**Kick-off: driverless refrigerated delivery van**

Grocers and pharmacy wholesalers want to send chilled and frozen goods from their depots to shops and homes without tying a driver to each trip. We will build them a battery-electric refrigerated van that drives itself on mapped town routes and has no cab. Plan for 300 a year.

**Load.** 2,200 kg spread over the floor, in at least 9 m³, held anywhere from −20 to +12 °C. Depots load from the rear over the full width. Customers unload at the right-hand kerb, through a doorway at least 1,300 mm wide and 1,400 mm high. The floor may lie 1,050 mm above the road at most.

**Size.** Within 4.8 m long, 2.1 m wide and 3.1 m high, over everything that sticks out. Empty mass up to 2,400 kg.

**Driving.** 40 km/h, and a 20% slope fully laden. Turning radius up to 6.5 m at the outer front tyre. 150 mm of ground clearance, and 300 mm of standing water at walking pace. Five hours' work on a charge. It must fill within 10 hours from a 7 kW AC post, and also take public DC charging.

**Safety.** Nobody is aboard to help. The van must see all round, day and night. Laden, it must brake at 6 m/s². After any single electrical failure it must still steer while rolling and brake at 2.5 m/s². A passer-by must be able to stop it, and anyone shut in the box must be able to call for help.

**Environment.** Outdoors all year, −30 to +60 °C, electrics to IP55.

**Cost.** 45,000 euros a van for parts and labour, and no more than 600,000 euros for all tooling.

Processes and suppliers are open. Please come back with a layout and the numbers behind it.

**Design reasoning**

I start with weight, because it sets everything below the floor. I estimate 1,900 kg empty, so 4,100 kg laden. A 20% slope then takes 4,100 × 9.81 × 0.196 = 7.9 kN, and rolling adds about 0.8 kN. On a tyre radius of 365 mm that is 3,200 N·m at the wheels. I put the average draw, cooling included, at 9 kW, so five hours need 45 kWh.

**A flat floor over the wheels**

The box is 3,900 × 1,800 mm outside and stands wholly above the wheels. Inside it measures about 3.72 × 1.61 × 1.71 m, or 10.2 m³. Wheel arches in the load room would allow a lower floor, but they would eat width, and 1,050 mm leaves room to go without. The tyres are 730 mm high. The floor's steel bearers start at 775 mm, 550 mm apart, and I put both axles midway between two of them. A tyre can then rise 95 mm before it meets the floor skin at 825 mm. One wheel alone should rise 68 mm. The floor ends up at 920 mm.

The walls are 86 mm of rigid foam between 2 mm ASA skins, with pine only where something is fastened. Steel skins of 0.8 mm on both faces of some 27 m² of walls, roof and doors would weigh 340 kg; these weigh 115 kg. Steel would spend nearly half of the 500 kg I have in hand. With +60 °C outside and −20 °C inside, 33 m² of plain panel, floor included, leak 33 × 0.025 / 0.086 × 80 = 770 W. Timber, doors and openings come on top, so I choose a 2.5 kW compressor with a 4 kW condenser.

The condenser unit could go on the roof, but its 340 mm cover would bring the van to 3,060 mm and crowd the antennas. On the front wall above the nose it stands 335 mm out, less than the bumper does, and costs neither height nor length.

Eight lithium iron phosphate modules of 6.99 kWh give 55.9 kWh. Above the rails, their 203 mm tray would lift the floor past the 1,050 mm allowed. I hang it below them, with its lowest ribs at 350 mm; laden, springs and tyres take most of the 50 mm over the water, so the tray joins the wading test. Inverter, charger, brake units and pump sit on an aluminium deck between the rails, over the battery. Two heater mats warm the cells before a cold charge.

The rails are S355 box, 140 × 60 × 3 mm, 800 mm apart. The payload puts 2.8 N/mm on each; over the wheelbase that is 2.8 × 2,750² / 8 = 2.6 kN·m, or 63 MPa on a section modulus of 41 cm³. That leaves room for the van's own weight and for bumps. Sawn, laser-cut and folded steel needs jigs but no dies, which suits 300 vans and the tooling limit.

**One motor, two rigid axles**

Two wheel motors would need two inverters and two sets of gears. One motor on a rigid rear axle is cheaper, though it rides unsprung. It gives 260 N·m at its peak; two gear pairs, 19:67 and 17:67, make 13.9 to 1, so the wheels get 260 × 13.9 × 0.95 = 3,430 N·m against the 3,200 needed. The lasting 100 N·m gives 1,320 N·m, enough for about 7%, so long steep hills are limited by heat. The drive is tilted by 25°, which keeps the motor's lowest edge above 360 mm. Both halves of the gear case are sand-cast in A356 from one pattern and differ only in machining.

A rear wheel carries (0.58 × 2,200 + 950) × 9.81 / 2 = 10.9 kN, 390 mm outboard of its spring. The 100 × 10 mm axle tube has a section modulus of 58 cm³, which gives 73 MPa. The payload adds 6.3 kN to each rear spring. Three thin leaves of 68 N/mm ride softly when empty, but alone they would sink 92 mm, with 46 mm of bump travel. So a tapered helper leaf, with a gap of 2.5 mm at its tips, comes in under load and raises the rate to 470 N/mm. The price is little room above the laden ride height; I estimate 17 mm to the rear bump stops and 11 mm to the front ones.

**Steering and braking with nobody aboard**

On the electrical side, everything that steers or brakes exists twice; rack and pinion are single. The steering motor has two windings, each with its own controller, supply and data bus. At its peak it puts 340 N·m on a pinion of 25.5 mm radius: 13.3 kN on the rack. I estimate that turning the wheels at a stand takes 170 to 270 N·m. One winding therefore steers a rolling van, but not one standing at full lock.

Each axle has its own electro-hydraulic brake unit, on separate 12 V channels. The calipers give 2 × (3,400 + 2,200) N·m, or 7.5 m/s² laden. The rear pair alone gives 4,400 / 0.365 / 4,100 = 2.9 m/s², the front pair 4.5. Parking motors in the rear calipers hold without power.

Two lidars, eleven cameras, two radars and twelve ultrasonic sensors look around the van; a twelfth camera watches the load. Either of two stop buttons, one on each side of the nose, drops the battery contactors and applies the brakes; with one on the right alone, a passer-by on the left would have to go round a moving van to reach it. An alarm button sits inside the box.

**Doors that seal at −20 °C**

A sliding door is hard to press against a seal, so the doors swing. A single side leaf would sweep 1.5 m of pavement; two leaves halve that. Rods with cast stainless cams pull each leaf 3 mm into its gasket. A second lip wipes the reveal and overlaps its neighbour, so the front side leaf and the right rear leaf must open first. Screws go into 8 mm aluminium plates buried in the leaves, as foam and plastic hold no thread.

Nose, bumper and condenser cover are ASA, formed hot over single-sided tools. Injection moulds of that size would swallow the tooling money at this volume; only the mudguards and small pieces are injection-moulded.

**Cables, assembly, service**

High-voltage cables keep mainly to the left and signals to the right. The front axle's hoses and cables and the traction motor's coolant hoses hang in long bights that follow the springs. The frame is welded first, then takes electrics, axles, battery and wheels. The box is built on its subframe, then come cooler, doors and nose. For service the battery drops on eight bolts. The deck's plugs are then reached through hand holes, and the deck follows with its units. The computers come off forwards on one panel.

**Check against the brief**

- Payload 2,200 kg: at rest, rails and rear axle tubes carry it at 63 and 73 MPa against 355; fatigue in the tubes' butt welds is to be worked out; springs, floor, body mounts and front axle are to be tested. Volume: met, 10.2 m³ less the evaporator.
- Rear loading: met, 1,614 mm between the linings. Side doorway: met, 1,486 × 1,595 mm. Floor: met, 920 mm.
- Length: met, about 4,330 mm from hinge ears to number-plate camera. Width: met with doors shut and wheels straight, about 1,910 mm over hinges and door buffers; at full lock the front tyres stand out to about 2,100 mm, which leaves nothing in hand, so the rack's stops must come in a little; the turning radius allows it. Height: met, 2,808 mm over the antennas.
- Empty mass: 1,900 kg is an estimate, with the sandwich panels its least certain item; to be weighed.
- 40 km/h: met, at 4,040 rpm of the motor. 20% slope: not sure yet; peak torque has 7% in hand on an estimated mass. Above about 2,200 kg empty it takes a shorter gear, and the motor's maker must say how long the peak lasts.
- Turning radius: met, 2,750 / sin 30° plus 0.2 m gives 5.7 m.
- Clearance: met, 189 mm under the gear case, the lowest hard point, which leaves 39 mm for the tyres to flatten under load. Water: to be tested; gear case and steering gear reach into it and rely on seals.
- Five hours: 55.9 / 9 = 6.2 h, to be tested. AC charging: met with the cooler off and the cells above freezing, 8.5 h at 6.6 kW. Missed from −30 °C, where the mats, at 9 K an hour, first need over 3 h; they must be about three times as strong. DC inlet: met.
- Braking: 7.5 m/s² whole and 2.9 after a failure, both met on the calipers' torque; the tyres' grip is to be tested. Steering after a failure: to be tested.
- All-round sight, −20 °C on the hottest day, −30 to +60 °C and IP55: to be tested. +12 °C inside at −30 °C outside: not shown. The panels lose 33 × 0.025 / 0.086 × 42 = 400 W, and only the defrost's hot gas can replace it; its output must be worked out, or a heater added.
- Alarm: met. Stop button: met, with one on each side of the nose.
- Cost: not costed; parts, labour and tooling are to be priced against both limits before release. One motor, one gear-case pattern, folded sheet, formed covers and bought units serve it.

design.py (build123d, millimetres) builds the pieces and their assembly, and ends with product, the parts list, where each made piece names the folder of its shop programs. Its other words: bodies: what moves as one, the first standing still; joins: how the copies of a body hold; joints: a tree, each at 0 in the pose drawn; stops: copies that meet at the end of a range; loops: pins that close a linkage; couples: gears, screws, belts and cables; rolls: how it runs on the floor; springs: their two ends; cables: drawn only; order: each copy with the way it comes from, and how far; show: about six seconds of the product at work; along: threaded on before the wire is fixed; bends: pressed aside as the other moves; carries: the load of its use; yearly: how many are made in a year; spec: the ratings, loads, sizes and flows of such a product; drives: what moves each axis; tools: tool points with their payload; unit: two parts of one bought reducer or screw; tolerances: datums, sizes and fits that matter, by piece. Part 1 of 8:

FILE: design.py
"""Cabless refrigerated delivery van. Sizes: x forward from the rear face of the box, y to the left, z up from the road."""

from functools import cache
from math import acos, atan2, cos, degrees, hypot, pi, radians, sin, sqrt, tan

from build123d import *


# ---------------------------------------------------------------- main sizes
BOX_L, BOX_HALF, SKIRT_Z, ROOF_Z, FLOOR_Z = 3900, 900, 775, 2720, 920
REAR_X, WHEELBASE, AXLE_Z = 800, 2750, 365
FRONT_X = REAR_X + WHEELBASE
SIDES = (-1, 1)  # right, left
X, Y, Z = Vector(1, 0, 0), Vector(0, 1, 0), Vector(0, 0, 1)
VAN = Rot(0, 0, -90)
CUT = Mode.SUBTRACT
PITCH = {3: 0.5, 4: 0.7, 5: 0.8, 6: 1, 8: 1.25, 10: 1.5, 12: 1.75, 14: 2, 16: 2, 20: 2.5}
CLEAR = {3: 3.4, 4: 4.5, 5: 5.5, 6: 6.6, 8: 9, 10: 11, 12: 13.5, 14: 15.5, 16: 17.5, 20: 22}


# ---------------------------------------------------------------- features, each made in the part that is being built
def outline(points, plane=Plane.XY, r=0):
    """A closed sketch through (u, v) or (u, v, corner radius)."""
    with BuildSketch(plane) as sketch:
        Polygon(*[p[:2] for p in points], align=None)
        radii = {p[:2]: p[2] if len(p) > 2 else r for p in points}
        for radius in sorted(set(radii.values()) - {0}):
            fillet([sketch.vertices().sort_by_distance(p)[0] for p in radii if radii[p] == radius], radius)
    return sketch.sketch


def corners(u0, u1, v0, v1):
    return [(u0, v0), (u1, v0), (u1, v1), (u0, v1)]


def across(axis, at=0):
    """The plane across an axis. Its (u, v) are (y, z) across X, (x, z) across Y and (x, y) across Z."""
    return Plane.YZ.offset(at) if axis == X else Plane.XZ.offset(-at) if axis == Y else Plane.XY.offset(at)


def prism(axis, start, end, points, r=0, mode=Mode.ADD):
    extrude(outline(points, across(axis, start), r), end - start, dir=axis, mode=mode)


def block(x0, x1, y0, y1, z0, z1, r=0, mode=Mode.ADD):
    prism(Z, z0, z1, corners(x0, x1, y0, y1), r, mode)


def at(point, way):
    """The place whose z axis points along way."""
    return Plane(Vector(point), z_dir=Vector(way)).location


def pegs(d, points, way, length, mode=Mode.ADD):
    with Locations(*[at(p, way) for p in points]):
        Cylinder(d / 2, length, align=(Align.CENTER, Align.CENTER, Align.MIN), mode=mode)


def holes(d, points, way, depth):
    pegs(d, points, way, depth, CUT)


def tapped(d, points, way, depth):
    """Blind threads, drilled two pitches deeper."""
    holes(d, points, way, depth)
    holes(round(d - PITCH[d], 1), points, way, depth + 2 * PITCH[d])


def turned(profile, place=Location(), mode=Mode.ADD):
    """Revolves (radius, z) about the z axis of place."""
    revolve(outline(profile, Plane.XZ).moved(place), Axis.Z.located(place), mode=mode)


def folded(axis, start, end, line, t, mode=Mode.ADD, bend=1.5):
    """Sheet of thickness t along a middle line, bent to an inside radius of so many thicknesses."""
    left, right = [], []
    for k, p in enumerate(line):
        a, b = (Vector(*q) for q in (line[max(k - 1, 0)], line[min(k + 1, len(line) - 1)]))
        into, onward = (Vector(*p) - a if k else b - a).normalized(), (b - Vector(*p) if k < len(line) - 1 else b - a).normalized()
        out = Z.cross(into + onward) * (t / 2 / (1 + into.dot(onward)))
        turn = into.cross(onward).Z
        radii = (0, 0) if abs(turn) < 1e-6 else (bend * t, bend * t + t) if turn > 0 else (bend * t + t, bend * t)
        left.append((p[0] + out.X, p[1] + out.Y, radii[0]))
        right.append((p[0] - out.X, p[1] - out.Y, radii[1]))
    prism(axis, start, end, left + right[::-1], mode=mode)


def upright_slot(axis, start, end, size, centre=(0, 0), mode=Mode.ADD):
    """size: its width, and its length along the plane's second axis"""
    with BuildSketch(across(axis, start)) as sketch:
        with Locations(centre):
            SlotOverall(size[1], size[0], rotation=90)
    extrude(sketch.sketch, end - start, dir=axis, mode=mode)


def box_section(axis, start, end, w, h, wall, centre=(0, 0)):
    """Hollow section with corners of twice the wall."""
    (u, v), a, b = centre, w / 2, h / 2
    prism(axis, start, end, corners(u - a, u + a, v - b, v + b), 2 * wall)
    prism(axis, start, end, corners(u - a + wall, u + a - wall, v - b + wall, v + b - wall), wall, CUT)


def circle_of(count, r, z=0, first=0):
    return [(r * cos(radians(first + 360 * k / count)), r * sin(radians(first + 360 * k / count)), z) for k in range(count)]


def slab(x, y, z):
    """A plain board, block or strip, from its corner."""
    with BuildPart() as part:
        block(0, x, 0, y, 0, z)
    return part.part


def lathed(profile):
    with BuildPart() as part:
        turned(profile)
    return part.part


def ring(bore, d, length, edge=0):
    """The profile of a sleeve that stands on z = 0, with its outer edges chamfered."""
    outer = [(d / 2 - edge, 0), (d / 2, edge), (d / 2, length - edge), (d / 2 - edge, length)] if edge else [(d / 2, 0), (d / 2, length)]
    return [(bore / 2, 0), *outer, (bore / 2, length)]


# ---------------------------------------------------------------- standard parts
ACROSS_FLATS = {6: 10, 8: 13, 10: 16, 12: 18, 14: 21, 16: 24, 20: 30}
HEX_HEAD = {6: 4, 8: 5.3, 10: 6.4, 12: 7.5, 14: 8.8, 16: 10}
NUT_HEIGHT = {10: 8.4, 12: 10.8, 14: 12.8, 16: 14.8}
BUTTON_HEAD = {3: (5.7, 1.65), 5: (9.5, 2.75), 6: (10.5, 3.3), 8: (14, 4.4)}


def hexagon(flats, z0, z1, mode=Mode.ADD):
    prism(Z, z0, z1, [p[:2] for p in circle_of(6, flats / sqrt(3))], mode=mode)


def make_bolt(d, length):
    """ISO 4017"""
    with BuildPart() as part:
        hexagon(ACROSS_FLATS[d], 0, HEX_HEAD[d])
        pegs(d, [(0, 0, 0)], -Z, length)
    return part.part


def make_cap_screw(d, length):
    """ISO 4762"""
    with BuildPart() as part:
        head = {3: 5.5, 6: 10}.get(d) or ACROSS_FLATS[d]
        turned([(0, -length), (d / 2, -length), (d / 2, 0), (head / 2, 0), (head / 2, d), (0, d)])
        hexagon(0.8 * d, d / 2, d, CUT)
    return part.part


def make_button_screw(d, length):
    """ISO 7380"""
    with BuildPart() as part:
        head, high = BUTTON_HEAD[d]
        turned([(0, -length), (d / 2, -length), (d / 2, 0), (head / 2, 0), (head / 2, 0.25 * high), (0.4 * head, 0.65 * high), (0.22 * head, high), (0, high)])
        hexagon(0.6 * d, 0.3 * high, high, CUT)
    return part.part


def make_nut(d, locking=False):
    """ISO 4032, or ISO 7040 with its nylon ring"""
    with BuildPart() as part:
        hexagon(ACROSS_FLATS[d], 0, NUT_HEIGHT[d])
        if locking:
            pegs(0.9 * ACROSS_FLATS[d], [(0, 0, NUT_HEIGHT[d])], Z, 0.3 * d)
        holes(d, [(0, 0, 0)], Z, 2 * d)
    return part.part


def make_stud(d, length):
    """ISO 4026, with no socket drawn"""
    return lathed([(0, -length), (d / 2, -length), (d / 2, -1), (d / 2 - 1, 0), (0, 0)])


def make_grommet(d, wall, lip=1.3):
    """For a hole of d; its collar lies on z = 0. The second collar, behind the wall, is left off"""
    return lathed([(d / 2 - lip, -wall), (d / 2, -wall), (d / 2, 0), (d / 2 + 3, 0), (d / 2 + 2, 2), (d / 2 - lip, 2)])


RIVET_HOLE, RIVET_L, CLINCH_HOLE, CLINCH_ROOM = {6: 9, 8: 11}, 13, 8.7, 13


def make_rivet_nut(d):
    """Knurled, its head flush with z = 0. The bulge behind the wall is left off"""
    return lathed([(d / 2, -RIVET_L), (RIVET_HOLE[d] / 2, -RIVET_L), (RIVET_HOLE[d] / 2, 0), (d / 2 + 0.3, 0), (d / 2 + 0.3, -4), (d / 2, -4)])


def make_clinch_nut():
    """M6; its body stands on the back of the sheet."""
    return lathed([(3, -0.9), (CLINCH_HOLE / 2, -0.9), (CLINCH_HOLE / 2, 0), (5.5, 0), (5.5, 4), (3, 4)])


def make_earth_stud():
    """A weld stud with its cable lugs and lock nut"""
    with BuildPart() as part:
        turned([(0, 0), (6, 0), (6, 3), (10, 3), (10, 9), (4, 9), (4, 20), (0, 20)])
        hexagon(ACROSS_FLATS[8], 9, 17)
    return part.part


def make_gland():
    """M12 x 1.5"""
    with BuildPart() as part:
        turned([(3.3, -8), (6, -8), (6, 5.5), (8.4, 5.5), (8.35, 16), (7.95, 17.1), (6, 22), (3.3, 22)])
        hexagon(15, 0, 3.5)
        holes(6.6, [(0, 0, 0)], Z, 4)
    return part.part


def make_sleeve(bore, d, length):
    """Bushes, washers, seals and standoffs; with no bore, a dowel"""
    return lathed(ring(bore, d, length))


def make_inner_ring(bore, d, width, parting=False):
    """A parting bearing (tapered, or NJ) has one rib, at z = 0; its outer ring lifts off the other way."""
    race, edge = (bore + 0.32 * (d - bore)) / 2, round(bore / 36, 1)
    rib = race + 0.08 * (d - bore)
    top = [(race, width - edge), (race - edge, width)] if parting else [(race, width - 0.95), (rib, width - 0.95), (rib, width)]
    return lathed([(bore / 2, edge), (bore / 2 + edge, 0), (rib, 0), (rib, 0.95), (race, 0.95), *top, (bore / 2 + edge, width), (bore / 2, width - edge)])


def make_outer_ring(bore, d, width):
    """With its balls or rollers, drawn as one plain ring"""
    race, lip = (bore + 0.32 * (d - bore)) / 2 + 0.05, d / 2 - 0.14 * (d - bore)
    return lathed([(lip, 0), (d / 2, 0), (d / 2, width), (lip, width), (lip, width - 1), (race, width - 1), (race, 1), (lip, 1)])


def make_key(w, h, length):
    """DIN 6885 A, along z, standing on x = 0"""
    with BuildPart() as part:
        keyway(w, length, 0, h, 0, Mode.ADD)
    return part.part


def keyway(w, length, floor, top, z, mode=CUT):
    upright_slot(X, floor, top, (w, length), (0, z), mode)


def teeth(module, count, z0, z1, thin=0.1, shift=0, mode=Mode.ADD):
    """Involute teeth of 20 degrees, one of them on +x; thin is taken off each tooth's thickness."""
    pitch = module * count / 2
    base, root, tip = pitch * cos(radians(20)), pitch + (shift - 1.25) * module, pitch + (shift + 1) * module
    involute = lambda r: tan(acos(min(base / r, 1))) - acos(min(base / r, 1))
    half = lambda r: (pi * module / 2 + 2 * shift * module * tan(radians(20)) - thin) / (2 * pitch) + involute(pitch) - involute(r)
    point = lambda r, angle: (r * cos(angle), r * sin(angle))
    radii = [max(base, root) + (tip - max(base, root)) * k / 4 for k in range(5)]
    blend = max(min(0.48 * module, 0.7 * (base - root)), 0)
    foot = half(root) + blend / root
    with BuildLine(mode=Mode.PRIVATE) as tooth:
        for way in SIDES:
            Spline(*[point(r, way * half(r)) for r in radii])
            if base > root:
                Line(point(root + blend, way * half(root)), point(base, way * half(base)))
                ThreePointArc(point(root + blend, way * half(root)), point(root + 0.29 * blend, way * (half(root) + 0.29 * blend / root)), point(root, way * foot))
        ThreePointArc(*[point(tip, way * half(tip)) for way in (-1, 0, 1)])
        ThreePointArc(point(root, foot), point(root, pi / count), point(root, 2 * pi / count - foot))
    rim = Wire([edge.rotate(Axis.Z, 360 * k / count) for k in range(count) for edge in tooth.edges()])
    extrude(Pos(0, 0, z0) * Face(rim), z1 - z0, dir=Z, mode=mode)


# ---------------------------------------------------------------- bought units that are screwed to a plate from behind
def feet(size, count):
    """The tapped holes under a unit of that size: four at its corners, or two on a diagonal."""
    x, y = size[0] / 2 - 14, size[1] / 2 - 14
    return [(-x, -y, 0), (x, y, 0), (-x, y, 0), (x, -y, 0)][:count]


def foot_points(units):
    """units: name -> (size, number of screws, places on the plate)"""
    return [(place * Pos(p)).position for size, count, places in units.values() for place in places for p in feet(size, count)]


def unit_middles(units):
    return [place.position for size, count, places in units.values() for place in places]


def foot_screws(plate, units, t):
    return [plate * at(p - Z * t, -Z) for p in foot_points(units)]


SOCKETS = {"Inverter": (5, SIDES), "Power unit": (7, SIDES), "Brake unit": (6, SIDES), "Coolant pump": (2, SIDES), "Computer": (6, SIDES), "Telematics box": (2, SIDES),
           "Navigation unit": (2, SIDES), "Fuse box": (4, SIDES), "Cooler controller": (6, (-1,))}  # how many in a row, and at which ends
SOCKET_L = 16


def socket_spot(units, name, end, k):
    """The mouth of a unit's k-th socket; its z axis points out."""
    (x, y, z), row = units[name][0], SOCKETS[name][0]
    return at((end * (x / 2 + SOCKET_L), (k - (row - 1) / 2) * (y - 20) / row, z / 2 - 4), X * end)


def casing(units, name, fins=0, r=8):
    """A housing on z = 0 with cooling fins on top and keyed sockets at its ends."""
    ((x, y, z), count, _), (row, ends) = units[name], SOCKETS.get(name, (0, ()))
    block(-x / 2, x / 2, -y / 2, y / 2, 0, z - 12 * bool(fins), r)
    if fins:
        with Locations((0, 0, z - 6)), GridLocations(0, (y - 30) / (fins - 1), 1, fins):
            Box(x - 30, 4, 12)
    for end in ends:
        with Locations(*[socket_spot(units, name, end, k).position - X * end * (SOCKET_L + r) / 2 for k in range(row)]):
            Box(SOCKET_L + r, min(34, (y - 20) / row - 6), min(30, z / 2))
    holes(6, feet((x, y), count), Z, 14)


# ---------------------------------------------------------------- nose, bumper and covers; x from the front face of the box
SHELL = 3  # wall of the formed covers
SIDE_DRAFT, TRIM = 2, 0.4  # a trimmed edge stands so far off what it meets
NOSE_FOOT, NOSE_SEAM, NOSE_TOP, SEAM_GAP = 779, 1480, 2190, 6
NOSE_FACE, NOSE_LEAN, NOSE_CROWN = (329, 833), 3.15, 12000  # a point (x, z) of the face's middle line, its lean and its radius
NOSE_FACET = ((143, 894), (315, 528))  # the cut-off corner, in plan
BROW_FACET, BROW_X, BROW_R = ((61, 897), (305, 455)), 313, 16
BEZEL = [(0, 1962), (86, 1962), (138, 1991), (366, 1997), (362, 2066), (270, 2106), (0, 2106)]  # left half, (y, z)
LIDAR_Z, EYE_Y, EYE_Z = 2036, 240, 2048
CHIN_EYE, CHIN_WAY = (287, 0, 1922), Vector(1, 0, -1).normalized()
POD_Y, POD_Z, BADGE_Z, BADGE_D = 467, 1703, 1117, 168
SHELL_SCREW_X, SHELL_SCREW_Z = 40, (828, 1117, 1419, 1833)
MICROPHONE_Z, HOOD_AT, STOP_AT, HORN_AT = 1422, (64, 1582), (72, 1526), (73, 1672)
LINES_Y, LINE_PITCH, LINE_PORT, LINE_SLOT = -566, 25, 18, (100, 52)  # the cooler's cables leave its cover by a slot that is open to the back, and pass behind the front skin into the nose
COOLER_LINES = [(x, LINES_Y + side * LINE_PITCH / 2) for x in (55, 87) for side in SIDES]  # compressor, supply, earth, bus
LINE_SIZES = (12, 12, 8, 8)  # the bus is sheathed to the earth strap's size, so that one grommet seals either way up
DUCT_Z, DUCT_MOUTH, DUCT_DEPTH, DUCT_ROWS = (2090, 2260), (46, 84), 60, 18
BUMPER_BACK, BUMPER_FOOT, BUMPER_TOP = 100, 268, 771
FASCIA_X, FASCIA_FACET = 306, ((135, 894), (295, 510))
BUMPER_X, BUMPER_CROWN = 346, 8000
LAMP_Y, LAMP_Z = 700, 710
GRILLE_ROWS, GRILLE_ROW, GRILLE_RIBS, GRILLE_RIB, GRILLE_END = (332, 369, 406), 28, (160, 470), 10, (618, 680)
PLATE_SIZE, PLATE_Z, PLATE_T = (585, 142), 521, 7
PLATE_SCREW_Y, PLATE_SCREW_Z = 140, 54
PLATE_EYE_Z, SPEAKER_Y, SONAR_Y, SONAR_Z, SONAR_D = 630, 257, 315, 728, 24
LEDGE, LEDGE_SLOPE = ((BUMPER_X, 615), (303, 660)), 43.7  # the bumper's top, in the middle, and its angle to the front
TOW_Y, TOW_Z, TOW_EDGE_Z, TOW_HATCH, HATCH_GAP = 390, 572, 602, (100, 544, 626), 2
COOLER_HALF, COOLER_DEPTH, COOLER_TAPER, COOLER_Z = 666, 335, 8, (2310, 2650)
COOLER_SLOTS = [(y0, y1, z, z + 43) for y0, y1 in ((-548, -258), (-216, 216), (258, 548)) for z in range(2348, 2570, 72)]
FAN_X, FAN_Y, COOLER_VENT_D, VENT_PITCH = 130, 130, 25, 29  # two fans blow out through the top
COOLER_VENTS = [(FAN_X + VENT_PITCH * row * sin(pi / 3), side * FAN_Y + VENT_PITCH * (k - 3 + abs(row) / 2)) for side in SIDES for row in range(-3, 4) for k in range(7 - abs(row))]
COOLER_BADGE, COOLER_BADGE_AT = (130, 56), (COOLER_DEPTH, -402, 2513)
BROW_BLEND, BROW_STEP, BUMPER_BLEND, BUMPER_STEP = 12, 3, 6, 2  # the covers' hollow corners are rounded, and run out in a step at the flanks
COOLER_SCREWS = [(40, z) for z in (2400, 2560)]


def face_through(a, b, c, inside=(0, 0, 0)):
    """The plane through three points, looking away from inside."""
    a = Vector(a)
    normal = (Vector(b) - a).cross(Vector(c) - a)
    return Plane(a, z_dir=normal if normal.dot(a - Vector(inside)) > 0 else -normal)


def upright(facet):
    return face_through((*facet[0], 0), (*facet[1], 0), (*facet[0], 1000))


def sloping(a, b, inside):
    """The plane across the van through two points (x, z)."""
    return face_through((a[0], 0, a[1]), (b[0], 0, b[1]), (a[0], 100, a[1]), (inside[0], 0, inside[1]))


def faceted(extent, faces, r, wall, crown=None):
    """A body within extent (x0, x1, half width, z0, z1), cut by the faces and their mirror images, with a crowned front
    (x, z, lean, radius) and edges of radius r. wall makes it smaller all round."""
    x0, x1, half, z0, z1 = extent
    with BuildPart() as body:
        block(x0, x1, -half, half, z0, z1)
        for face in faces:
            o, n = face.origin, face.z_dir
            for side in SIDES if abs(n.Y) > 1e-6 else (1,):
                split(bisect_by=Plane((o.X, side * o.Y, o.Z), z_dir=(n.X, side * n.Y, n.Z)).offset(-r), keep=Keep.BOTTOM)
        if crown:
            x, z, lean, radius = crown
            with Locations(Pos(x, 0, z) * Rot(0, -lean, 0) * Pos(-radius, 0, 0) * Rot(0, 0, 180)):
                Cylinder(radius - r, 6000, mode=Mode.INTERSECT)
        offset(amount=r - wall, kind=Kind.ARC)
    return body.part


def blend(body, r):
    """Rounds the corners that the last solid has made, from the top left corner on."""
    fillet(body.edges(Select.NEW).sort_by_distance((1000, 2000, 3000)), r)


FLANK = Plane((0, BOX_HALF - 1, 0), z_dir=(sin(radians(SIDE_DRAFT)), cos(radians(SIDE_DRAFT)), 0))


def on_flank(x, z, side, depth=0):
    """A point of the nose's side, and the way that the side looks."""
    way = Vector(FLANK.z_dir.X, side * FLANK.z_dir.Y, 0)
    return Vector(x, side * (FLANK.origin.Y - x * tan(radians(SIDE_DRAFT))), z) - way * depth, way


def on_crown(y, z, crown):
    x, z0, lean, radius = crown
    way = Vector(sqrt(1 - (y / radius) ** 2) * cos(radians(lean)), y / radius, sin(radians(lean))).normalized()
    return Vector(x - (radius - sqrt(radius**2 - y**2)) / cos(radians(lean)) - (z - z0) * tan(radians(lean)), y, z), way


def on_facet(y, z, facet):
    (x0, y0), (x1, y1) = facet
    way = upright(facet).z_dir
    return Vector(x0 + (x1 - x0) * (abs(y) - y0) / (y1 - y0), y, z), Vector(way.X, way.Y if y > 0 else -way.Y, 0)


def pierce(d, spots):
    """Holes square to a cover's skin; spots are (point, way out)."""
    with Locations(*[at(point - way * SHELL, way) for point, way in spots]):
        Cylinder(d / 2, 4 * SHELL, mode=CUT)


NOSE_FRONT, FASCIA_FRONT, BUMPER_FRONT = (*NOSE_FACE, NOSE_LEAN, NOSE_CROWN), (FASCIA_X, 0, 0, NOSE_CROWN), (BUMPER_X, 0, 0, BUMPER_CROWN)
BUMPER_FACET, SCOOP_FACET, SCOOP_Z, SCOOP_R, SCOOP_EDGE = ((178, 894), (314, 720)), ((124, 894), (300, 744)), (490, 524), 12, 8
BEZEL_OUTLINE = BEZEL[1:-1] + [(-y, z) for y, z in BEZEL[-2:0:-1]]
BEZEL_WINDOW = [(y * 0.96, LIDAR_Z + (z - LIDAR_Z) * 0.9) for y, z in BEZEL_OUTLINE]
PODS = [on_crown(side * POD_Y, POD_Z, NOSE_FRONT) for side in SIDES]
LAMPS = [on_facet(side * LAMP_Y, LAMP_Z, FASCIA_FACET) for side in SIDES]
LAMP_SCREWS = [(point + way.cross(Z) * u, way) for point, way in LAMPS for u in (-170, 170)]
BUMPER_SONARS = [*(on_crown(side * SONAR_Y, SONAR_Z, FASCIA_FRONT) for side in SIDES), *(on_facet(side * 812, 555, BUMPER_FACET) for side in SIDES)]
PLATE_SCREWS = [on_crown(side * PLATE_SCREW_Y, PLATE_Z + way * PLATE_SCREW_Z, BUMPER_FRONT) for side in SIDES for way in SIDES]
LEDGE_WAY = Vector(cos(radians(LEDGE_SLOPE)), 0, sin(radians(LEDGE_SLOPE)))
PLATE_EYE_PORT = (Vector(BUMPER_X - (PLATE_EYE_Z - LEDGE[0][1]) * tan(radians(LEDGE_SLOPE)), 0, PLATE_EYE_Z), LEDGE_WAY)
TOW_OPENING = corners(TOW_Y - TOW_HATCH[0] / 2, TOW_Y + TOW_HATCH[0] / 2, *TOW_HATCH[1:])
BUMPER_FLOOR, STRUT_SCREW = sloping((BUMPER_BACK, BUMPER_FOOT), (300, 278), (0, 450)), (198, 400)
FLOOR_SCREWS = [(Vector(STRUT_SCREW[0], side * STRUT_SCREW[1], BUMPER_FOOT - (STRUT_SCREW[0] - BUMPER_BACK) * BUMPER_FLOOR.z_dir.X / BUMPER_FLOOR.z_dir.Z), BUMPER_FLOOR.z_dir) for side in SIDES]
SPEAKERS = [on_crown(side * SPEAKER_Y, SONAR_Z + 5, FASCIA_FRONT) for side in SIDES]
SHELL_SCREWS = [on_flank(SHELL_SCREW_X, z, side) for side in SIDES for z in SHELL_SCREW_Z]
BROW_TOP, TOP_SCREW = sloping((0, NOSE_TOP), (272, 2176), (0, 2060)), (32, 740)
TOP_SCREWS = [(Vector(TOP_SCREW[0], side * TOP_SCREW[1], NOSE_TOP - TOP_SCREW[0] * BROW_TOP.z_dir.X / BROW_TOP.z_dir.Z), BROW_TOP.z_dir) for side in SIDES]


@cache
def lower_nose_body(wall):
    foot = [sloping((329, 833), (309, 777), (0, 1000)), face_through((327, 200, 833), (317, 528, 833), (307, 200, 777), (0, 0, 1000)),
            face_through((143, 894, 828), (315, 528, 828), (126, 886, 777), (0, 0, 1000))]
    return faceted((-60, 400, 950, 740, 1560), [FLANK, upright(NOSE_FACET), *foot], 24, wall, NOSE_FRONT)


@cache
def upper_nose_body(wall):
    middle = (0, 0, 2060)
    shoulder = face_through((143, 894, 1788), (72, 897, 1842), (256, 663, 1876), (0, 0, 1500))
    brow = [FLANK.offset(-BROW_STEP), upright(BROW_FACET), sloping((BROW_X, 1900), (BROW_X, 2100), (0, 2060)), sloping((261, 1915), (BROW_X, 1982), (0, 2060)),
            sloping((BROW_X, 2132), (272, 2176), (0, 2060)), BROW_TOP]
    wing = [upright(((120, 768), (250, 640))), upright(((250, 640), (304, 440))), sloping((0, 2166), (272, 2150), (0, 2060)),
            face_through((120, 768, 2094), (250, 640, 2094), (150, 590, 1995), middle), face_through((250, 640, 2094), (304, 440, 2094), (150, 590, 1995), (0, 0, 2200))]
    chin = [sloping((BROW_X - 1, 1900), (BROW_X - 1, 2100), (0, 2060)), sloping((313, 1948), (261, 1896), (0, 2060)),
            face_through((313, 90, 1948), (313, 150, 1984), (261, 96, 1896), middle)]
    front = faceted((-60, 400, 950, 1400, 1960), [FLANK, upright(NOSE_FACET), shoulder], 24, wall, NOSE_FRONT)
    with BuildPart() as body:
        add(faceted((-30, 400, 950, 1600, 2300), brow, BROW_R, wall))
        add(faceted((220, 400, 200, 1860, 2020), chin, BROW_R - 2, wall))
        for solid in (faceted((100, 284, 800, 1990, 2200), wing, BROW_R, wall), front):
            add(solid)
            blend(body, BROW_BLEND + wall)
    return body.part


@cache
def fascia_body(wall):
    return faceted((60, 400, 950, 520, 840), [FLANK, upright(FASCIA_FACET)], 20, wall, FASCIA_FRONT)


def corner_scoops(wall):
    """Set the bumper's corners back under a crease, which runs out toward the front."""
    (rear, front), (low, high) = SCOOP_FACET, SCOOP_Z
    with BuildPart() as body:
        block(40, 400, 690, 1000, 150, 600)
        for face in (upright(SCOOP_FACET), face_through((*BUMPER_FACET[0], high), (*front, high), (*rear, low), (0, 0, 900))):
            split(bisect_by=face.offset(SCOOP_R), keep=Keep.TOP)
        offset(amount=SCOOP_R + wall, kind=Kind.ARC)
        mirror(about=Plane.XZ)
    return body.part


@cache
def bumper_body(wall):
    middle = (0, 0, 450)
    faces = [FLANK.offset(BUMPER_STEP), upright(BUMPER_FACET), face_through((LEDGE[0][0], 0, LEDGE[0][1]), (314, 720, 606), (LEDGE[1][0], 0, LEDGE[1][1]), middle),
             face_through((314, 720, 606), (*BUMPER_FACET[0], 612), (250, 620, 662), middle), face_through((314, 720, 440), (150, 894, 380), (305, 620, 300), middle),
             face_through((346, 0, 318), (322, 620, 318), (270, 0, 282), middle), BUMPER_FLOOR]
    with BuildPart() as body:
        add(fascia_body(wall))
        add(faceted((40, 400, 950, 200, 634), faces, 14, wall, BUMPER_FRONT))
        blend(body, BUMPER_BLEND + wall)
        add(corner_scoops(wall), mode=CUT)
        blend(body, SCOOP_EDGE - wall)
    return body.part


COOLER_FLANK = Plane((0, COOLER_HALF, 0), z_dir=(sin(radians(3)), cos(radians(3)), 0))
COOLER_SCREW_SPOTS = [(Vector(x, side * (COOLER_HALF - x * tan(radians(3))), z), Vector(COOLER_FLANK.z_dir.X, side * COOLER_FLANK.z_dir.Y, 0)) for side in SIDES for x, z in COOLER_SCREWS]


@cache
def cooler_cover_body(wall):
    (z0, z1), inside = COOLER_Z, (0, 2480)
    faces = [COOLER_FLANK, upright(((COOLER_DEPTH, 0), (COOLER_DEPTH, 100))), sloping((0, z0), (COOLER_DEPTH, z0 + COOLER_TAPER), inside), sloping((0, z1), (COOLER_DEPTH, z1 - COOLER_TAPER), inside),
             upright(((COOLER_DEPTH, 618), (COOLER_DEPTH - 36, 651)))]
    return faceted((-60, 400, 700, 2250, 2700), faces, 14, wall)


def trimmed_shell(body, x0, z0, z1):
    """The skin of a formed cover, trimmed at its back, foot and top."""
    add(body(0))
    add(body(SHELL), mode=CUT)
    block(x0, 500, -1000, 1000, z0, z1, mode=Mode.INTERSECT)


def make_lower_nose_shell():
    with BuildPart() as part:
        trimmed_shell(lower_nose_body, TRIM, NOSE_FOOT, NOSE_SEAM - SEAM_GAP / 2)
        pierce(CLEAR[6], [spot for spot in SHELL_SCREWS if spot[0].Z < NOSE_SEAM])
        pierce(14, [on_crown(0, MICROPHONE_Z, NOSE_FRONT)])  # microphone port
    return part.part


def make_upper_nose_shell():
    with BuildPart() as part:
        trimmed_shell(upper_nose_body, TRIM, NOSE_SEAM + SEAM_GAP / 2, NOSE_TOP + 10)
        prism(X, BROW_X - 8, BROW_X + 1, BEZEL_WINDOW, 8, CUT)
        pierce(CLEAR[6], [spot for spot in SHELL_SCREWS + TOP_SCREWS if spot[0].Z > NOSE_SEAM])
        pierce(22.5, [on_flank(*STOP_AT, side) for side in SIDES])  # IEC 60947-5-1 mounting hole
        pierce(SONAR_D, [on_flank(*HORN_AT, -1)])
        pierce(22.2, [(Vector(CHIN_EYE), CHIN_WAY)])
        pierce(12, PODS + [on_flank(*HOOD_AT, side) for side in SIDES])
    return part.part


def shut_line_seal(body, x0, z0, z1):
    """An extruded strip that stands a little back in a shut line; the nose seam's lip is drawn as far into the cover above as it is squeezed."""
    with BuildPart() as part:
        add(body(1))
        add(body(SHELL + 5), mode=CUT)
        block(x0, 500, -1000, 1000, z0, z1, mode=Mode.INTERSECT)
    return part.part


def make_seam_seal():
    return shut_line_seal(lower_nose_body, 55, NOSE_SEAM - SEAM_GAP / 2, NOSE_SEAM + SEAM_GAP / 2 + 0.6)


def make_bumper_seal():
    return shut_line_seal(fascia_body, BUMPER_BACK + 20, BUMPER_TOP, NOSE_FOOT - 0.5)


def grille_slots():
    """Outlines (y, z) of the three rows of five slots."""
    slots, (low, high), top = [], GRILLE_END, GRILLE_ROWS[-1] + GRILLE_ROW
    for z in GRILLE_ROWS:
        end = [low + (high - low) * (h - GRILLE_ROWS[0]) / (top - GRILLE_ROWS[0]) for h in (z, z + GRILLE_ROW)]
        a, b, rib = *GRILLE_RIBS, GRILLE_RIB / 2
        slots.append(corners(rib - a, a - rib, z, z + GRILLE_ROW))
        for s in SIDES:
            slots.append(corners(s * (a + rib), s * (b - rib), z, z + GRILLE_ROW))
            slots.append([(s * (b + rib), z), (s * end[0], z), (s * end[1], z + GRILLE_ROW), (s * (b + rib), z + GRILLE_ROW)])
    return slots


def make_bumper():
    with BuildPart() as part:
        trimmed_shell(bumper_body, BUMPER_BACK, BUMPER_FOOT - 10, BUMPER_TOP)
        extrude([outline(slot, across(X, 295), 6).face() for slot in grille_slots()], 55, dir=X, mode=CUT)
        pierce(SONAR_D, BUMPER_SONARS + SPEAKERS)
        pierce(25, LAMPS)
        pierce(CLEAR[5], LAMP_SCREWS)
        prism(X, FASCIA_X - 4, BUMPER_X, TOW_OPENING, 8, CUT)
        pierce(14, [PLATE_EYE_PORT])
        pierce(CLEAR[6], PLATE_SCREWS + FLOOR_SCREWS)
    return part.part


def make_cooler_badge():
    with BuildPart() as part:
        with BuildSketch():
            Ellipse(COOLER_BADGE[0] / 2, COOLER_BADGE[1] / 2)
        extrude(amount=SHELL)
    return part.part


LINE_NOTCH = corners(-24, LINE_SLOT[0], LINES_Y - LINE_SLOT[1] / 2, LINES_Y + LINE_SLOT[1] / 2)


def make_cooler_cover():
    with BuildPart() as part:
        trimmed_shell(cooler_cover_body, 0, 2250, 2700)
        extrude([outline(corners(*slot), across(X, COOLER_DEPTH - 6), 10).face() for slot in COOLER_SLOTS], 7, dir=X, mode=CUT)
        pierce(COOLER_VENT_D, [(Vector(x, y, COOLER_Z[1] - x * COOLER_TAPER / COOLER_DEPTH), Z) for x, y in COOLER_VENTS])
        pierce(CLEAR[6], COOLER_SCREW_SPOTS)
        prism(Z, COOLER_Z[0] - 5, COOLER_Z[0] + 10, LINE_NOTCH, 10, CUT)
    return part.part


# ---------------------------------------------------------------- ladder frame
RAIL_Y, RAIL_W, RAIL_H, RAIL_WALL, RAIL_Z, RAIL_X = 400, 60, 140, 3, 665, (160, 4120)
RAIL_TOP, RAIL_FOOT, RAIL_IN, RAIL_OUT = RAIL_Z + RAIL_H / 2, RAIL_Z - RAIL_H / 2, RAIL_Y - RAIL_W / 2, RAIL_Y + RAIL_W / 2
CROSS_X, CROSS_SIZE, CROSS_WALL, FRONT_CROSS_X = (480, 1400, 2270, 2940, 3330), (60, 100), 2.5, 4090
TAIL_X, TAIL_HALF, TAIL_H = 130, 840, 120
AXLES = [Pos(x, 0, AXLE_Z) for x in (REAR_X, FRONT_X)]
SPRING_HALF, EYE_RISE, EYE_D, SHACKLE_L, SHACKLE_GAP, CHEEK_T = 500, 155, 60, 135, 64, 8
SHACKLE_BUSH, SHACKLE_SLEEVE_D, SEAT_T, SEAT_Y, SEAT_PAD, CENTRE_BOLT = (16.2, 30), 38, 15, 16.5, (124, 56, 6), 17
# Empty, the van rides on the three thin leaves: 68 N/mm and 2.2 Hz, and the axle hangs 70 lower when it is lifted. A load brings them down on the tapered helper: 470 N/mm, and laden it still rides clear of its bump stops.
LEAF_W, LEAF_FLAT, SEAT_Z, HELPER_GAP = 55, 70, 66, 2.5
HELPER_T, HELPER_TIP_T, HELPER_HALF, LEAF_T, LEAF_HALVES = 22, 14, 410, 7, (450, 480, SPRING_HALF)
PACK_TOP, CLAMP_T, U_BOLT_Y, U_BOLT_D, U_BOLT_TOP = SEAT_Z + HELPER_T + len(LEAF_HALVES) * LEAF_T, 14, 36, 14, 146
TUBE_D, BEAM_BORE, TUBE_BORE = 100, 88, 80  # laden, the front beam bears 78 MPa, and the rear tubes 73 in their butt welds
STOP_PAD_L, STOP_PAD_H, STOP_PAD_WALL = 70, (40, 50), 4  # rear, front
BUMP, REBOUND = (5.3, 4.1), 8  # degrees: 46 and 36 mm up, with the rubber a third squeezed, and 70 down. One wheel alone rises 68 and 54 mm, and clears the box
U_BOLT_R, U_BOLT_THREAD = (TUBE_D + U_BOLT_D) / 2, 40
SPRINGS = [axle * Pos(0, side * RAIL_Y) for axle in AXLES for side in SIDES]  # rear right, rear left, front right, front left
SPRING_SIDES = [side for _ in AXLES for side in SIDES]
DAMPER_Y, DAMPER_FOOT, DAMPER_HEAD, DAMPER_WAYS = 310, (85, -55), (230, 300), (-1, -1, 1, 1)
DAMPER_L = hypot(DAMPER_HEAD[0] - DAMPER_FOOT[0], DAMPER_HEAD[1] - DAMPER_FOOT[1])
DAMPER_EYES = [[Vector(x + way * u, side * DAMPER_Y, AXLE_Z + v) for u, v in (DAMPER_FOOT, DAMPER_HEAD)] for x, way in ((REAR_X, -1), (FRONT_X, 1)) for side in SIDES]
DAMPERS = [Plane(foot, x_dir=Y, z_dir=head - foot).location for foot, head in DAMPER_EYES]
DAMPER_PINS = [[at(eye + Y * side * (RAIL_IN - DAMPER_Y), -Y * side) for eye in eyes] for eyes, side in zip(DAMPER_EYES, SPRING_SIDES)]
DAMPER_EYE, DAMPER_SLEEVE, DAMPER_WASHER = (34, 44, 36), (20, 26, 42), (17, 44, 4)  # bore, diameter and width
DAMPER_SHOULDER, DAMPER_RELIEF, DAMPER_PIN_L = 39, (6.5, 79, 83), 108  # the seat ends 2 short of the sleeve, so that the nut clamps the sleeve
DAMPER_PIN = [(0, 0), (15, 0), (16, 1), (16, DAMPER_SHOULDER), (9.95, DAMPER_SHOULDER), (9.95, DAMPER_RELIEF[1]), DAMPER_RELIEF[:2], DAMPER_RELIEF[::2], (8, DAMPER_RELIEF[2]), (8, DAMPER_PIN_L - 1.5),
              (6.5, DAMPER_PIN_L), (0, DAMPER_PIN_L)]
UPPER_DAMPER_PIN = [(0, 0.5 - RAIL_W), (11.4, 0.5 - RAIL_W), (12.4, 1.5 - RAIL_W), (12.4, 0), (16, 0), *DAMPER_PIN[3:]]  # welded in both walls of the rail
BODY_MOUNT_X, BODY_MOUNT_Z, BODY_MOUNT_T, CRUSH_TUBE = (620, 2100, 3420), 690, 6, (13, 20, RAIL_W)
INLET_X, INLET_PORTS = 1900, (-55, 55)
CHARGE_PORTS, GUARD_PORT_X = (1475, 1520), 2200  # where cables cross the rails
RADAR_SIZE, RADAR_SCREW_Y, RADAR_RISE = (90, 70, 26), 58, 35  # the front radar looks over the plate's camera


def make_rail():
    with BuildPart() as part:
        box_section(X, *RAIL_X, RAIL_W, RAIL_H, RAIL_WALL)
        holes(25, [(head.X, -RAIL_W, head.Z - RAIL_Z) for foot, head in DAMPER_EYES[::2]], Y, 2 * RAIL_W)
        holes(SHACKLE_SLEEVE_D, [(x - SPRING_HALF, -RAIL_W, AXLE_Z + EYE_RISE + SHACKLE_L - RAIL_Z) for x in (REAR_X, FRONT_X)], Y, 2 * RAIL_W)
        holes(CRUSH_TUBE[1], [(x, -RAIL_W, BODY_MOUNT_Z - RAIL_Z) for x in BODY_MOUNT_X], Y, 2 * RAIL_W)
        holes(25, [(x, -RAIL_W, 0) for x in (*CHARGE_PORTS, GUARD_PORT_X)], Y, 2 * RAIL_W)
    return part.part


def tube(length, w, h, wall):
    """Hollow section along x, from x = 0."""
    with BuildPart() as part:
        box_section(X, 0, length, w, h, wall)
    return part.part


def make_crossmember():
    return tube(2 * RAIL_IN, *CROSS_SIZE, CROSS_WALL)


def make_front_crossmember():
    with BuildPart() as part:
        add(make_crossmember())
        holes(RIVET_HOLE[6], [(RAIL_IN + side * RADAR_SCREW_Y, -CROSS_SIZE[0] / 2, RADAR_RISE) for side in SIDES], Y, CROSS_WALL)
    return part.part


def make_tail_beam():
    return tube(2 * TAIL_HALF, RAIL_W, TAIL_H, CROSS_WALL)


def stop_pad(height):
    """Welded under the rail; it brings the bump stop down to the axle."""
    with BuildPart() as part:
        box_section(X, -STOP_PAD_L / 2, STOP_PAD_L / 2, RAIL_W, height, STOP_PAD_WALL, (0, -height / 2))
        holes(RIVET_HOLE[8], [(0, 0, -height)], Z, STOP_PAD_WALL)
    return part.part


def make_rear_stop_pad():
    return stop_pad(STOP_PAD_H[0])


def make_front_stop_pad():
    return stop_pad(STOP_PAD_H[1])


def make_spring_hanger():
    """One cheek; the origin is the eye."""
    with BuildPart() as part:
        prism(Z, 0, CHEEK_T, [(-34, -32, 26), (34, -32, 26), (34, 58), (6, 90), (6, 190), (-72, 190), (-72, 85)], 8)
        holes(16.5, [(0, 0, 0)], Z, CHEEK_T)
    return part.part


def make_shackle():
    with BuildPart() as part:
        with BuildSketch():
            SlotCenterToCenter(SHACKLE_L, 56, rotation=90)
        extrude(amount=CHEEK_T)
        holes(16.5, [(0, way * SHACKLE_L / 2, 0) for way in SIDES], Z, CHEEK_T)
    return part.part


def make_shackle_sleeve():
    return lathed(ring(SHACKLE_BUSH[1], SHACKLE_SLEEVE_D, RAIL_W))


def make_shackle_bush():
    """The bolt clamps its inner sleeve, and the rubber twists."""
    (bore, d), end = SHACKLE_BUSH, (SHACKLE_GAP - RAIL_W) / 2
    return lathed([(bore / 2, -end), (11, -end), (11, 0), (d / 2, 0), (d / 2, RAIL_W), (11, RAIL_W), (11, RAIL_W + end), (bore / 2, RAIL_W + end)])


def make_crush_tube():
    """Keeps a body bolt from squeezing the rail."""
    return lathed(ring(*CRUSH_TUBE))


def make_leaf_spring():
    """Three leaves with bushed eyes over a flatter, tapered helper; the origin is the axle's centre."""
    share = lambda x: ((x - LEAF_FLAT) / (SPRING_HALF - LEAF_FLAT)) ** 2
    camber = EYE_RISE - EYE_D / 2 - (PACK_TOP - LEAF_T)
    helper = (HELPER_HALF, SEAT_Z, HELPER_T, HELPER_T - HELPER_TIP_T, camber - HELPER_GAP / share(HELPER_HALF))
    leaves = [(half, PACK_TOP - (len(LEAF_HALVES) - k) * LEAF_T, LEAF_T, 0, camber) for k, half in enumerate(LEAF_HALVES)]
    with BuildPart() as part:
        block(-LEAF_FLAT, LEAF_FLAT, -LEAF_W / 2, LEAF_W / 2, SEAT_Z, PACK_TOP)
        pegs(CENTRE_BOLT - 1, [(0, 0, SEAT_Z - SEAT_PAD[2])], Z, PACK_TOP - SEAT_Z + 16)
        for half, z, t, taper, rise in (helper, *leaves):
            for way in SIDES:
                with BuildSketch(Plane.XZ):
                    with BuildLine():
                        low, high = (ThreePointArc(*[(way * x, z + lift + less * k / 2 + rise * share(x)) for k, x in enumerate((LEAF_FLAT, (LEAF_FLAT + half) / 2, half))])
                                     for lift, less in ((0.1, taper), (t - 0.1, 0)))
                        Line(low @ 0, high @ 0)
                        Line(low @ 1, high @ 1)
                    make_face()
                extrude(amount=LEAF_W / 2, both=True)
        for x, width in ((SPRING_HALF, RAIL_W), (-SPRING_HALF, SHACKLE_GAP)):
            pegs(EYE_D - 2, [(x, -LEAF_W / 2, EYE_RISE)], Y, LEAF_W)
            pegs(34, [(x, -width / 2, EYE_RISE)], Y, width)
            holes(16.2, [(x, -width / 2, EYE_RISE)], Y, width)
    return part.part


def make_spring_seat():
    """Two of these saddles carry a spring's pad."""
    x, _, t = SEAT_PAD
    half = [(42, 26), (x / 2, SEAT_Z - t - 12), (x / 2, SEAT_Z - t)]
    with BuildPart() as part:
        prism(Y, -SEAT_T / 2, SEAT_T / 2, half + [(-u, z) for u, z in half[::-1]])
        holes(TUBE_D, [(0, -SEAT_T, 0)], Y, 2 * SEAT_T)
    return part.part


def make_spring_pad():
    """Its hole takes the head of the centre bolt, which places the axle within 0.5."""
    x, y, t = SEAT_PAD
    with BuildPart() as part:
        block(-x / 2, x / 2, -y / 2, y / 2, -t, 0, 4)
        holes(CENTRE_BOLT, [(0, 0, 0)], -Z, t)
    return part.part


U_BOLT_ENDS = [(a * U_BOLT_R, b * U_BOLT_Y) for a in SIDES for b in SIDES]


def make_spring_clamp():
    with BuildPart() as part:
        block(-78, 78, -56, 56, 0, CLAMP_T, 14)
        holes(CLEAR[U_BOLT_D], U_BOLT_ENDS, Z, CLAMP_T)
        holes(CENTRE_BOLT, [(0, 0, 0)], Z, CLAMP_T)
    return part.part


def make_u_bolt():
    with BuildPart() as part:
        with BuildLine(Plane.XZ) as path:
            Line((-U_BOLT_R, U_BOLT_TOP), (-U_BOLT_R, 0))
            ThreePointArc((-U_BOLT_R, 0), (0, -U_BOLT_R), (U_BOLT_R, 0))
            Line((U_BOLT_R, 0), (U_BOLT_R, U_BOLT_TOP))
        with BuildSketch(Plane((-U_BOLT_R, 0, U_BOLT_TOP))):
            Circle(U_BOLT_D / 2)
        sweep(path=path.line)
    return part.part


BUMP_STOP_H = 33


def make_bump_stop():
    return lathed([(0, -BUMP_STOP_H), (14, -BUMP_STOP_H), (24, -6), (24, 0), (4, 0), (4, 15), (0, 15)])


def damper_eye(z):
    bore, d, width = DAMPER_EYE
    pegs(d, [(-width / 2, 0, z)], X, width)
    holes(bore, [(-width / 2, 0, z)], X, width)


def make_damper_bush():
    """The nut clamps its steel sleeve, and the rubber twists."""
    (bore, d, length), r, end = DAMPER_SLEEVE, DAMPER_EYE[0] / 2 - 0.05, (DAMPER_SLEEVE[2] - DAMPER_EYE[2]) / 2
    return lathed([(bore / 2, 0), (d / 2, 0), (d / 2, end), (r, end), (r, length - end), (d / 2, length - end), (d / 2, length), (bore / 2, length)])


def make_damper_body():
    with BuildPart() as part:
        turned([(0, 16), (14, 16), (24, 30), (24, 250), (20, 255), (8.05, 255), (8.05, 28), (0, 28)])
        damper_eye(0)
    return part.part


def make_damper_rod():
    with BuildPart() as part:
        turned([(0, DAMPER_L - 255), (8, DAMPER_L - 255), (8, DAMPER_L - 30), (16, DAMPER_L - 30), (16, DAMPER_L - 13), (0, DAMPER_L - 13)])
        damper_eye(DAMPER_L)
    return part.part


def make_damper_pin():
    return lathed(DAMPER_PIN)


def make_upper_damper_pin():
    return lathed(UPPER_DAMPER_PIN)

def make_damper_lug():
    """The origin is the axle's centre. Its weld lies on the tube's flank, where bending leaves the wall at rest."""
    with BuildPart() as part:
        u, v = DAMPER_FOOT
        prism(Z, 0, 12, [(40, -22), (u - 30, -22, 6), (u - 30, v - 30, 24), (u + 30, v - 30, 24), (u + 30, v + 20, 20), (62, 22, 10), (40, 22)])
        holes(TUBE_D, [(0, 0, 0)], Z, 12)
        holes(32.4, [(u, v, 0)], Z, 12)
    return part.part


# ---------------------------------------------------------------- wheels, hubs and brakes; z outward from the kingpins' plane
KINGPIN_Y = 700
CASTER, KINGPIN_LEAN = 3, 7  # 19 mm of trail and 45 of scrub
FRONT_AXLE = AXLES[1] * Rot(0, -CASTER, 0)
CORNERS = [axle * Pos(0, side * KINGPIN_Y) * Rot(-90 * side, 0, 0) for axle in (AXLES[0], FRONT_AXLE) for side in SIDES]
WHEELS = [corner * Rot(0, 0, turn) for corner, turn in zip(CORNERS, (0, 0, -11, 11))]
TYRE_R, TYRE_Z, BEAD_R, TREAD_CROWN = AXLE_Z, 90, 202.8, 600  # 215/75 R16 on a 6J x 16 rim
WHEEL_FACE, DISC_T, WHEEL_BORE = 156, 8, 164
STUDS = circle_of(6, 222.25 / 2, first=30)  # the light-truck fixing, 6 on 222.25, centred by the hub, with flanged nuts
CAP_SCREWS, ROTOR_SCREWS = circle_of(6, 58), circle_of(6, 70)
HUB_BEARINGS = [((55, 90, 23), 92), ((50, 80, 20), 146)]  # 32011 and 32010
HUB_END, ROTOR_Z, ROTOR_D = 186, (90, 112), 280
FLANGE_T, STUD_SHANK, STUD_L, HUB_WINDOWS, HUB_WINDOW_D = 14, 21, 47, circle_of(6, 106), 34
HUB = [(45.6, 80), (59, 80), (60, 81), (60, 112), (80, 112), (80, WHEEL_FACE - FLANGE_T), (131, WHEEL_FACE - FLANGE_T), (131, WHEEL_FACE), (81.8, WHEEL_FACE), (81.8, 165), (80.8, 166), (70, 166), (70, HUB_END),
       (40.6, HUB_END), (39.98, 185), (39.98, 146), (36, 146), (36, 141), (41, 136), (41, 115), (44.98, 115), (44.98, 81)]  # both cups sit 0.04 tight, on shoulders of 72 and 82
TUBE_SEAT, TUBE_END, SPINDLE_END, SPINDLE_THREAD = 82, 44, 180, 16
SPIGOT_R, SPIGOT_L, ROOT_GAP, LAND_R, BEVEL = TUBE_SEAT / 2 - 0.03, 20, 3, TUBE_SEAT / 2 + 1, 5  # the butt welds go through the whole wall: the spigot keeps their roots open, and backs them
JOURNAL = [(34, 92), (27.5, 92, 1.5), (27.5, 118), (25, 124), (25, SPINDLE_END - 1), (24, SPINDLE_END)]  # quenched and tempered: 350 MPa in a skid against the kerb
SPINDLE = [(33, TUBE_END - SPIGOT_L), (SPIGOT_R - 0.5, TUBE_END - SPIGOT_L), (SPIGOT_R, TUBE_END - SPIGOT_L + 0.5), (SPIGOT_R, TUBE_END), (LAND_R, TUBE_END), (TUBE_D / 2, TUBE_END + BEVEL), (TUBE_D / 2, 62),
           (40, 62), (40, 76), (34, 76), *JOURNAL, (18.5, SPINDLE_END), (18.5, 54), (33, 36)]
KNUCKLE_BACK, KNUCKLE_FACE, KNUCKLE_SEAT, PILOT_L, STUB_FLANGE = 40, 59, 60, 14, (77, 16)  # the front spindle's pilot takes the wheel's load, and four screws its moment: 27 kN each in that skid
STUB_SCREWS, PILOT_R, STUB_TOP = [(a * 48, b * 44, 0) for a in SIDES for b in SIDES], KNUCKLE_SEAT / 2 - 0.03, KNUCKLE_FACE + STUB_FLANGE[1]
FRONT_SPINDLE = [(0, KNUCKLE_FACE - PILOT_L), (PILOT_R - 1, KNUCKLE_FACE - PILOT_L), (PILOT_R, KNUCKLE_FACE - PILOT_L + 1), (PILOT_R, KNUCKLE_FACE), (STUB_FLANGE[0] - 1, KNUCKLE_FACE),
                 (STUB_FLANGE[0], KNUCKLE_FACE + 1), (STUB_FLANGE[0], STUB_TOP), (34, STUB_TOP, 3), *JOURNAL, (0, SPINDLE_END)]
NUT_Z, TAB_WASHER_T, TONGUE_WAY, TONGUE_FLOOR = HUB_BEARINGS[1][1] + HUB_BEARINGS[1][0][2], 1.25, 7, 22.3
HUB_CAP = [(35, 183), (39.4, 183), (39.95, 184), (39.95, HUB_END), (70, HUB_END), (70, 196), (68, 198), (47, 198), (44, 205), (38, 208), (0, 208), (0, 202), (35, 202)]
SPLINE_END, CORE_PLUG = 208, (40, 6)
DRIVE_FLANGE = [(17.8, 182), (39.4, 182), (39.95, 183), (39.95, HUB_END), (70, HUB_END), (70, 196), (68, 198), (47, 198), (44, 210), (38, 214), (20.5, 214), (19.96, 213), (19.96, SPLINE_END),
                (15.75, SPLINE_END), (15.75, 184)]
CALIPER_BOLTS, SPEED_SENSOR, BRACKET_Z = [(104, way * 62, 0) for way in SIDES], (-72, 46, 0), (62, 74)
TONE_R, TONE_T, TONE_TEETH, FRONT_SENSOR = 89, 3, 48, (-50, 70, 0)
SENSOR_L, FRONT_SENSOR_L = (ROTOR_Z[0] - TONE_T - 1 - seat for seat in (BRACKET_Z[0], KNUCKLE_BACK))  # the sensors end 1 mm short of the teeth
BRACKET_T = BRACKET_Z[1] - BRACKET_Z[0]
DISC_LINE = [(WHEEL_BORE / 2, WHEEL_FACE), (138, WHEEL_FACE), (173, 128), (173, 108)]  # the disc's inside
DISC_BEND, VENT_R, VENT_D = 12, 155, 18
VALVE, VALVE_D = Pos(192.4, 0, TYRE_Z + 44.47) * Rot(0, -28, 0), 11.5  # in the well's flank


def make_tyre():
    """Its wired beads sit 2 mm tight on the rim."""
    crown = lambda z: TYRE_R - (z * z - 13 * 13) / (2 * TREAD_CROWN)
    half = [(BEAD_R - 1, 58), (BEAD_R - 1, 76), (222, 76), (226, 92, 8), (285, 112, 110), (349, 96, 24), (crown(72), 72, 40)]
    tread = [p for z in (51, 19, -13, -45) for p in ((crown(z), z), (crown(z) - 7, z - 1), (crown(z) - 7, z - 5), (crown(z - 6), z - 6))]
    inside = [(343, 82, 20), (285, 101, 60), (232, 80), (226, 62)]
    flip = lambda points: [(r, -z, *rest) for r, z, *rest in points[::-1]]
    with BuildPart() as part:
        turned(half + tread + flip(half) + flip(inside) + inside, Pos(0, 0, TYRE_Z))
    return part.part


def make_wheel_rim():
    outside = [(221, 88), (221, 80, 3), (219, 76, 2), (BEAD_R, 76), (BEAD_R, 50, 6), (184, 40, 7), (184, 0, 7), (198, -12, 8), (198, -44), (BEAD_R, -50), (BEAD_R, -76), (219, -76, 2), (221, -80, 3), (221, -88)]
    inside = [(217, -88), (217, -80, 3), (BEAD_R - 3, -79, 7), (BEAD_R - 3, -51), (195, -45), (195, -13.5, 6), (181, -1.5, 10), (181, 42, 10), (BEAD_R - 3, 52, 4), (BEAD_R - 3, 79, 7), (217, 80, 3), (217, 88)]
    with BuildPart() as part:
        turned(outside + inside, Pos(0, 0, TYRE_Z))
        with Locations(VALVE):
            Cylinder(VALVE_D / 2, 12, mode=CUT)
    return part.part


def make_tyre_valve():
    return lathed([(0, -4), (7, -4), (7, -0.4), (VALVE_D / 2, -0.4), (VALVE_D / 2, 8), (4, 18), (4, 24), (5, 24), (5, 32), (0, 32)])


def make_wheel_disc():
    a, b, c, d = DISC_LINE
    slope = atan2(b[1] - c[1], c[0] - b[0])
    outer = [(d[0] + DISC_T, d[1]), (c[0] + DISC_T, c[1] + DISC_T * tan(pi / 4 - slope / 2), DISC_BEND + DISC_T), (b[0] + DISC_T * tan(slope / 2), b[1] + DISC_T, DISC_BEND + DISC_T), (a[0], a[1] + DISC_T)]
    with BuildPart() as part:
        turned([a, (*b, DISC_BEND), (*c, DISC_BEND), d, *outer])
        holes(STUD_SHANK, [(x, y, WHEEL_FACE) for x, y, _ in STUDS], Z, DISC_T)
        with Locations(*[Rot(0, 0, 15 + 30 * k) * Pos(VENT_R, 0, b[1] - (VENT_R - b[0]) * tan(slope)) * Rot(0, degrees(slope), 0) for k in range(12)]):
            Cylinder(VENT_D / 2, 2.5 * DISC_T, mode=CUT)
    return part.part


def make_hub():
    with BuildPart() as part:
        turned(HUB)
        holes(STUD_SHANK, [(x, y, WHEEL_FACE) for x, y, _ in STUDS], -Z, FLANGE_T)
        holes(HUB_WINDOW_D, [(x, y, WHEEL_FACE) for x, y, _ in HUB_WINDOWS], -Z, FLANGE_T)
        tapped(10, [(x, y, HUB_END) for x, y, _ in CAP_SCREWS], -Z, 21)
        tapped(10, [(x, y, ROTOR_Z[1]) for x, y, _ in ROTOR_SCREWS], Z, 18)
    return part.part


def make_wheel_stud():
    """M20 x 1.5; its knurled shank is pressed into the hub from behind."""
    return lathed([(0, -7), (15, -7), (15, 0), (STUD_SHANK / 2, 0), (STUD_SHANK / 2, FLANGE_T - 1), (10, FLANGE_T - 1), (10, STUD_L - 1), (9, STUD_L), (0, STUD_L)])


WHEEL_NUT_THREAD = 27
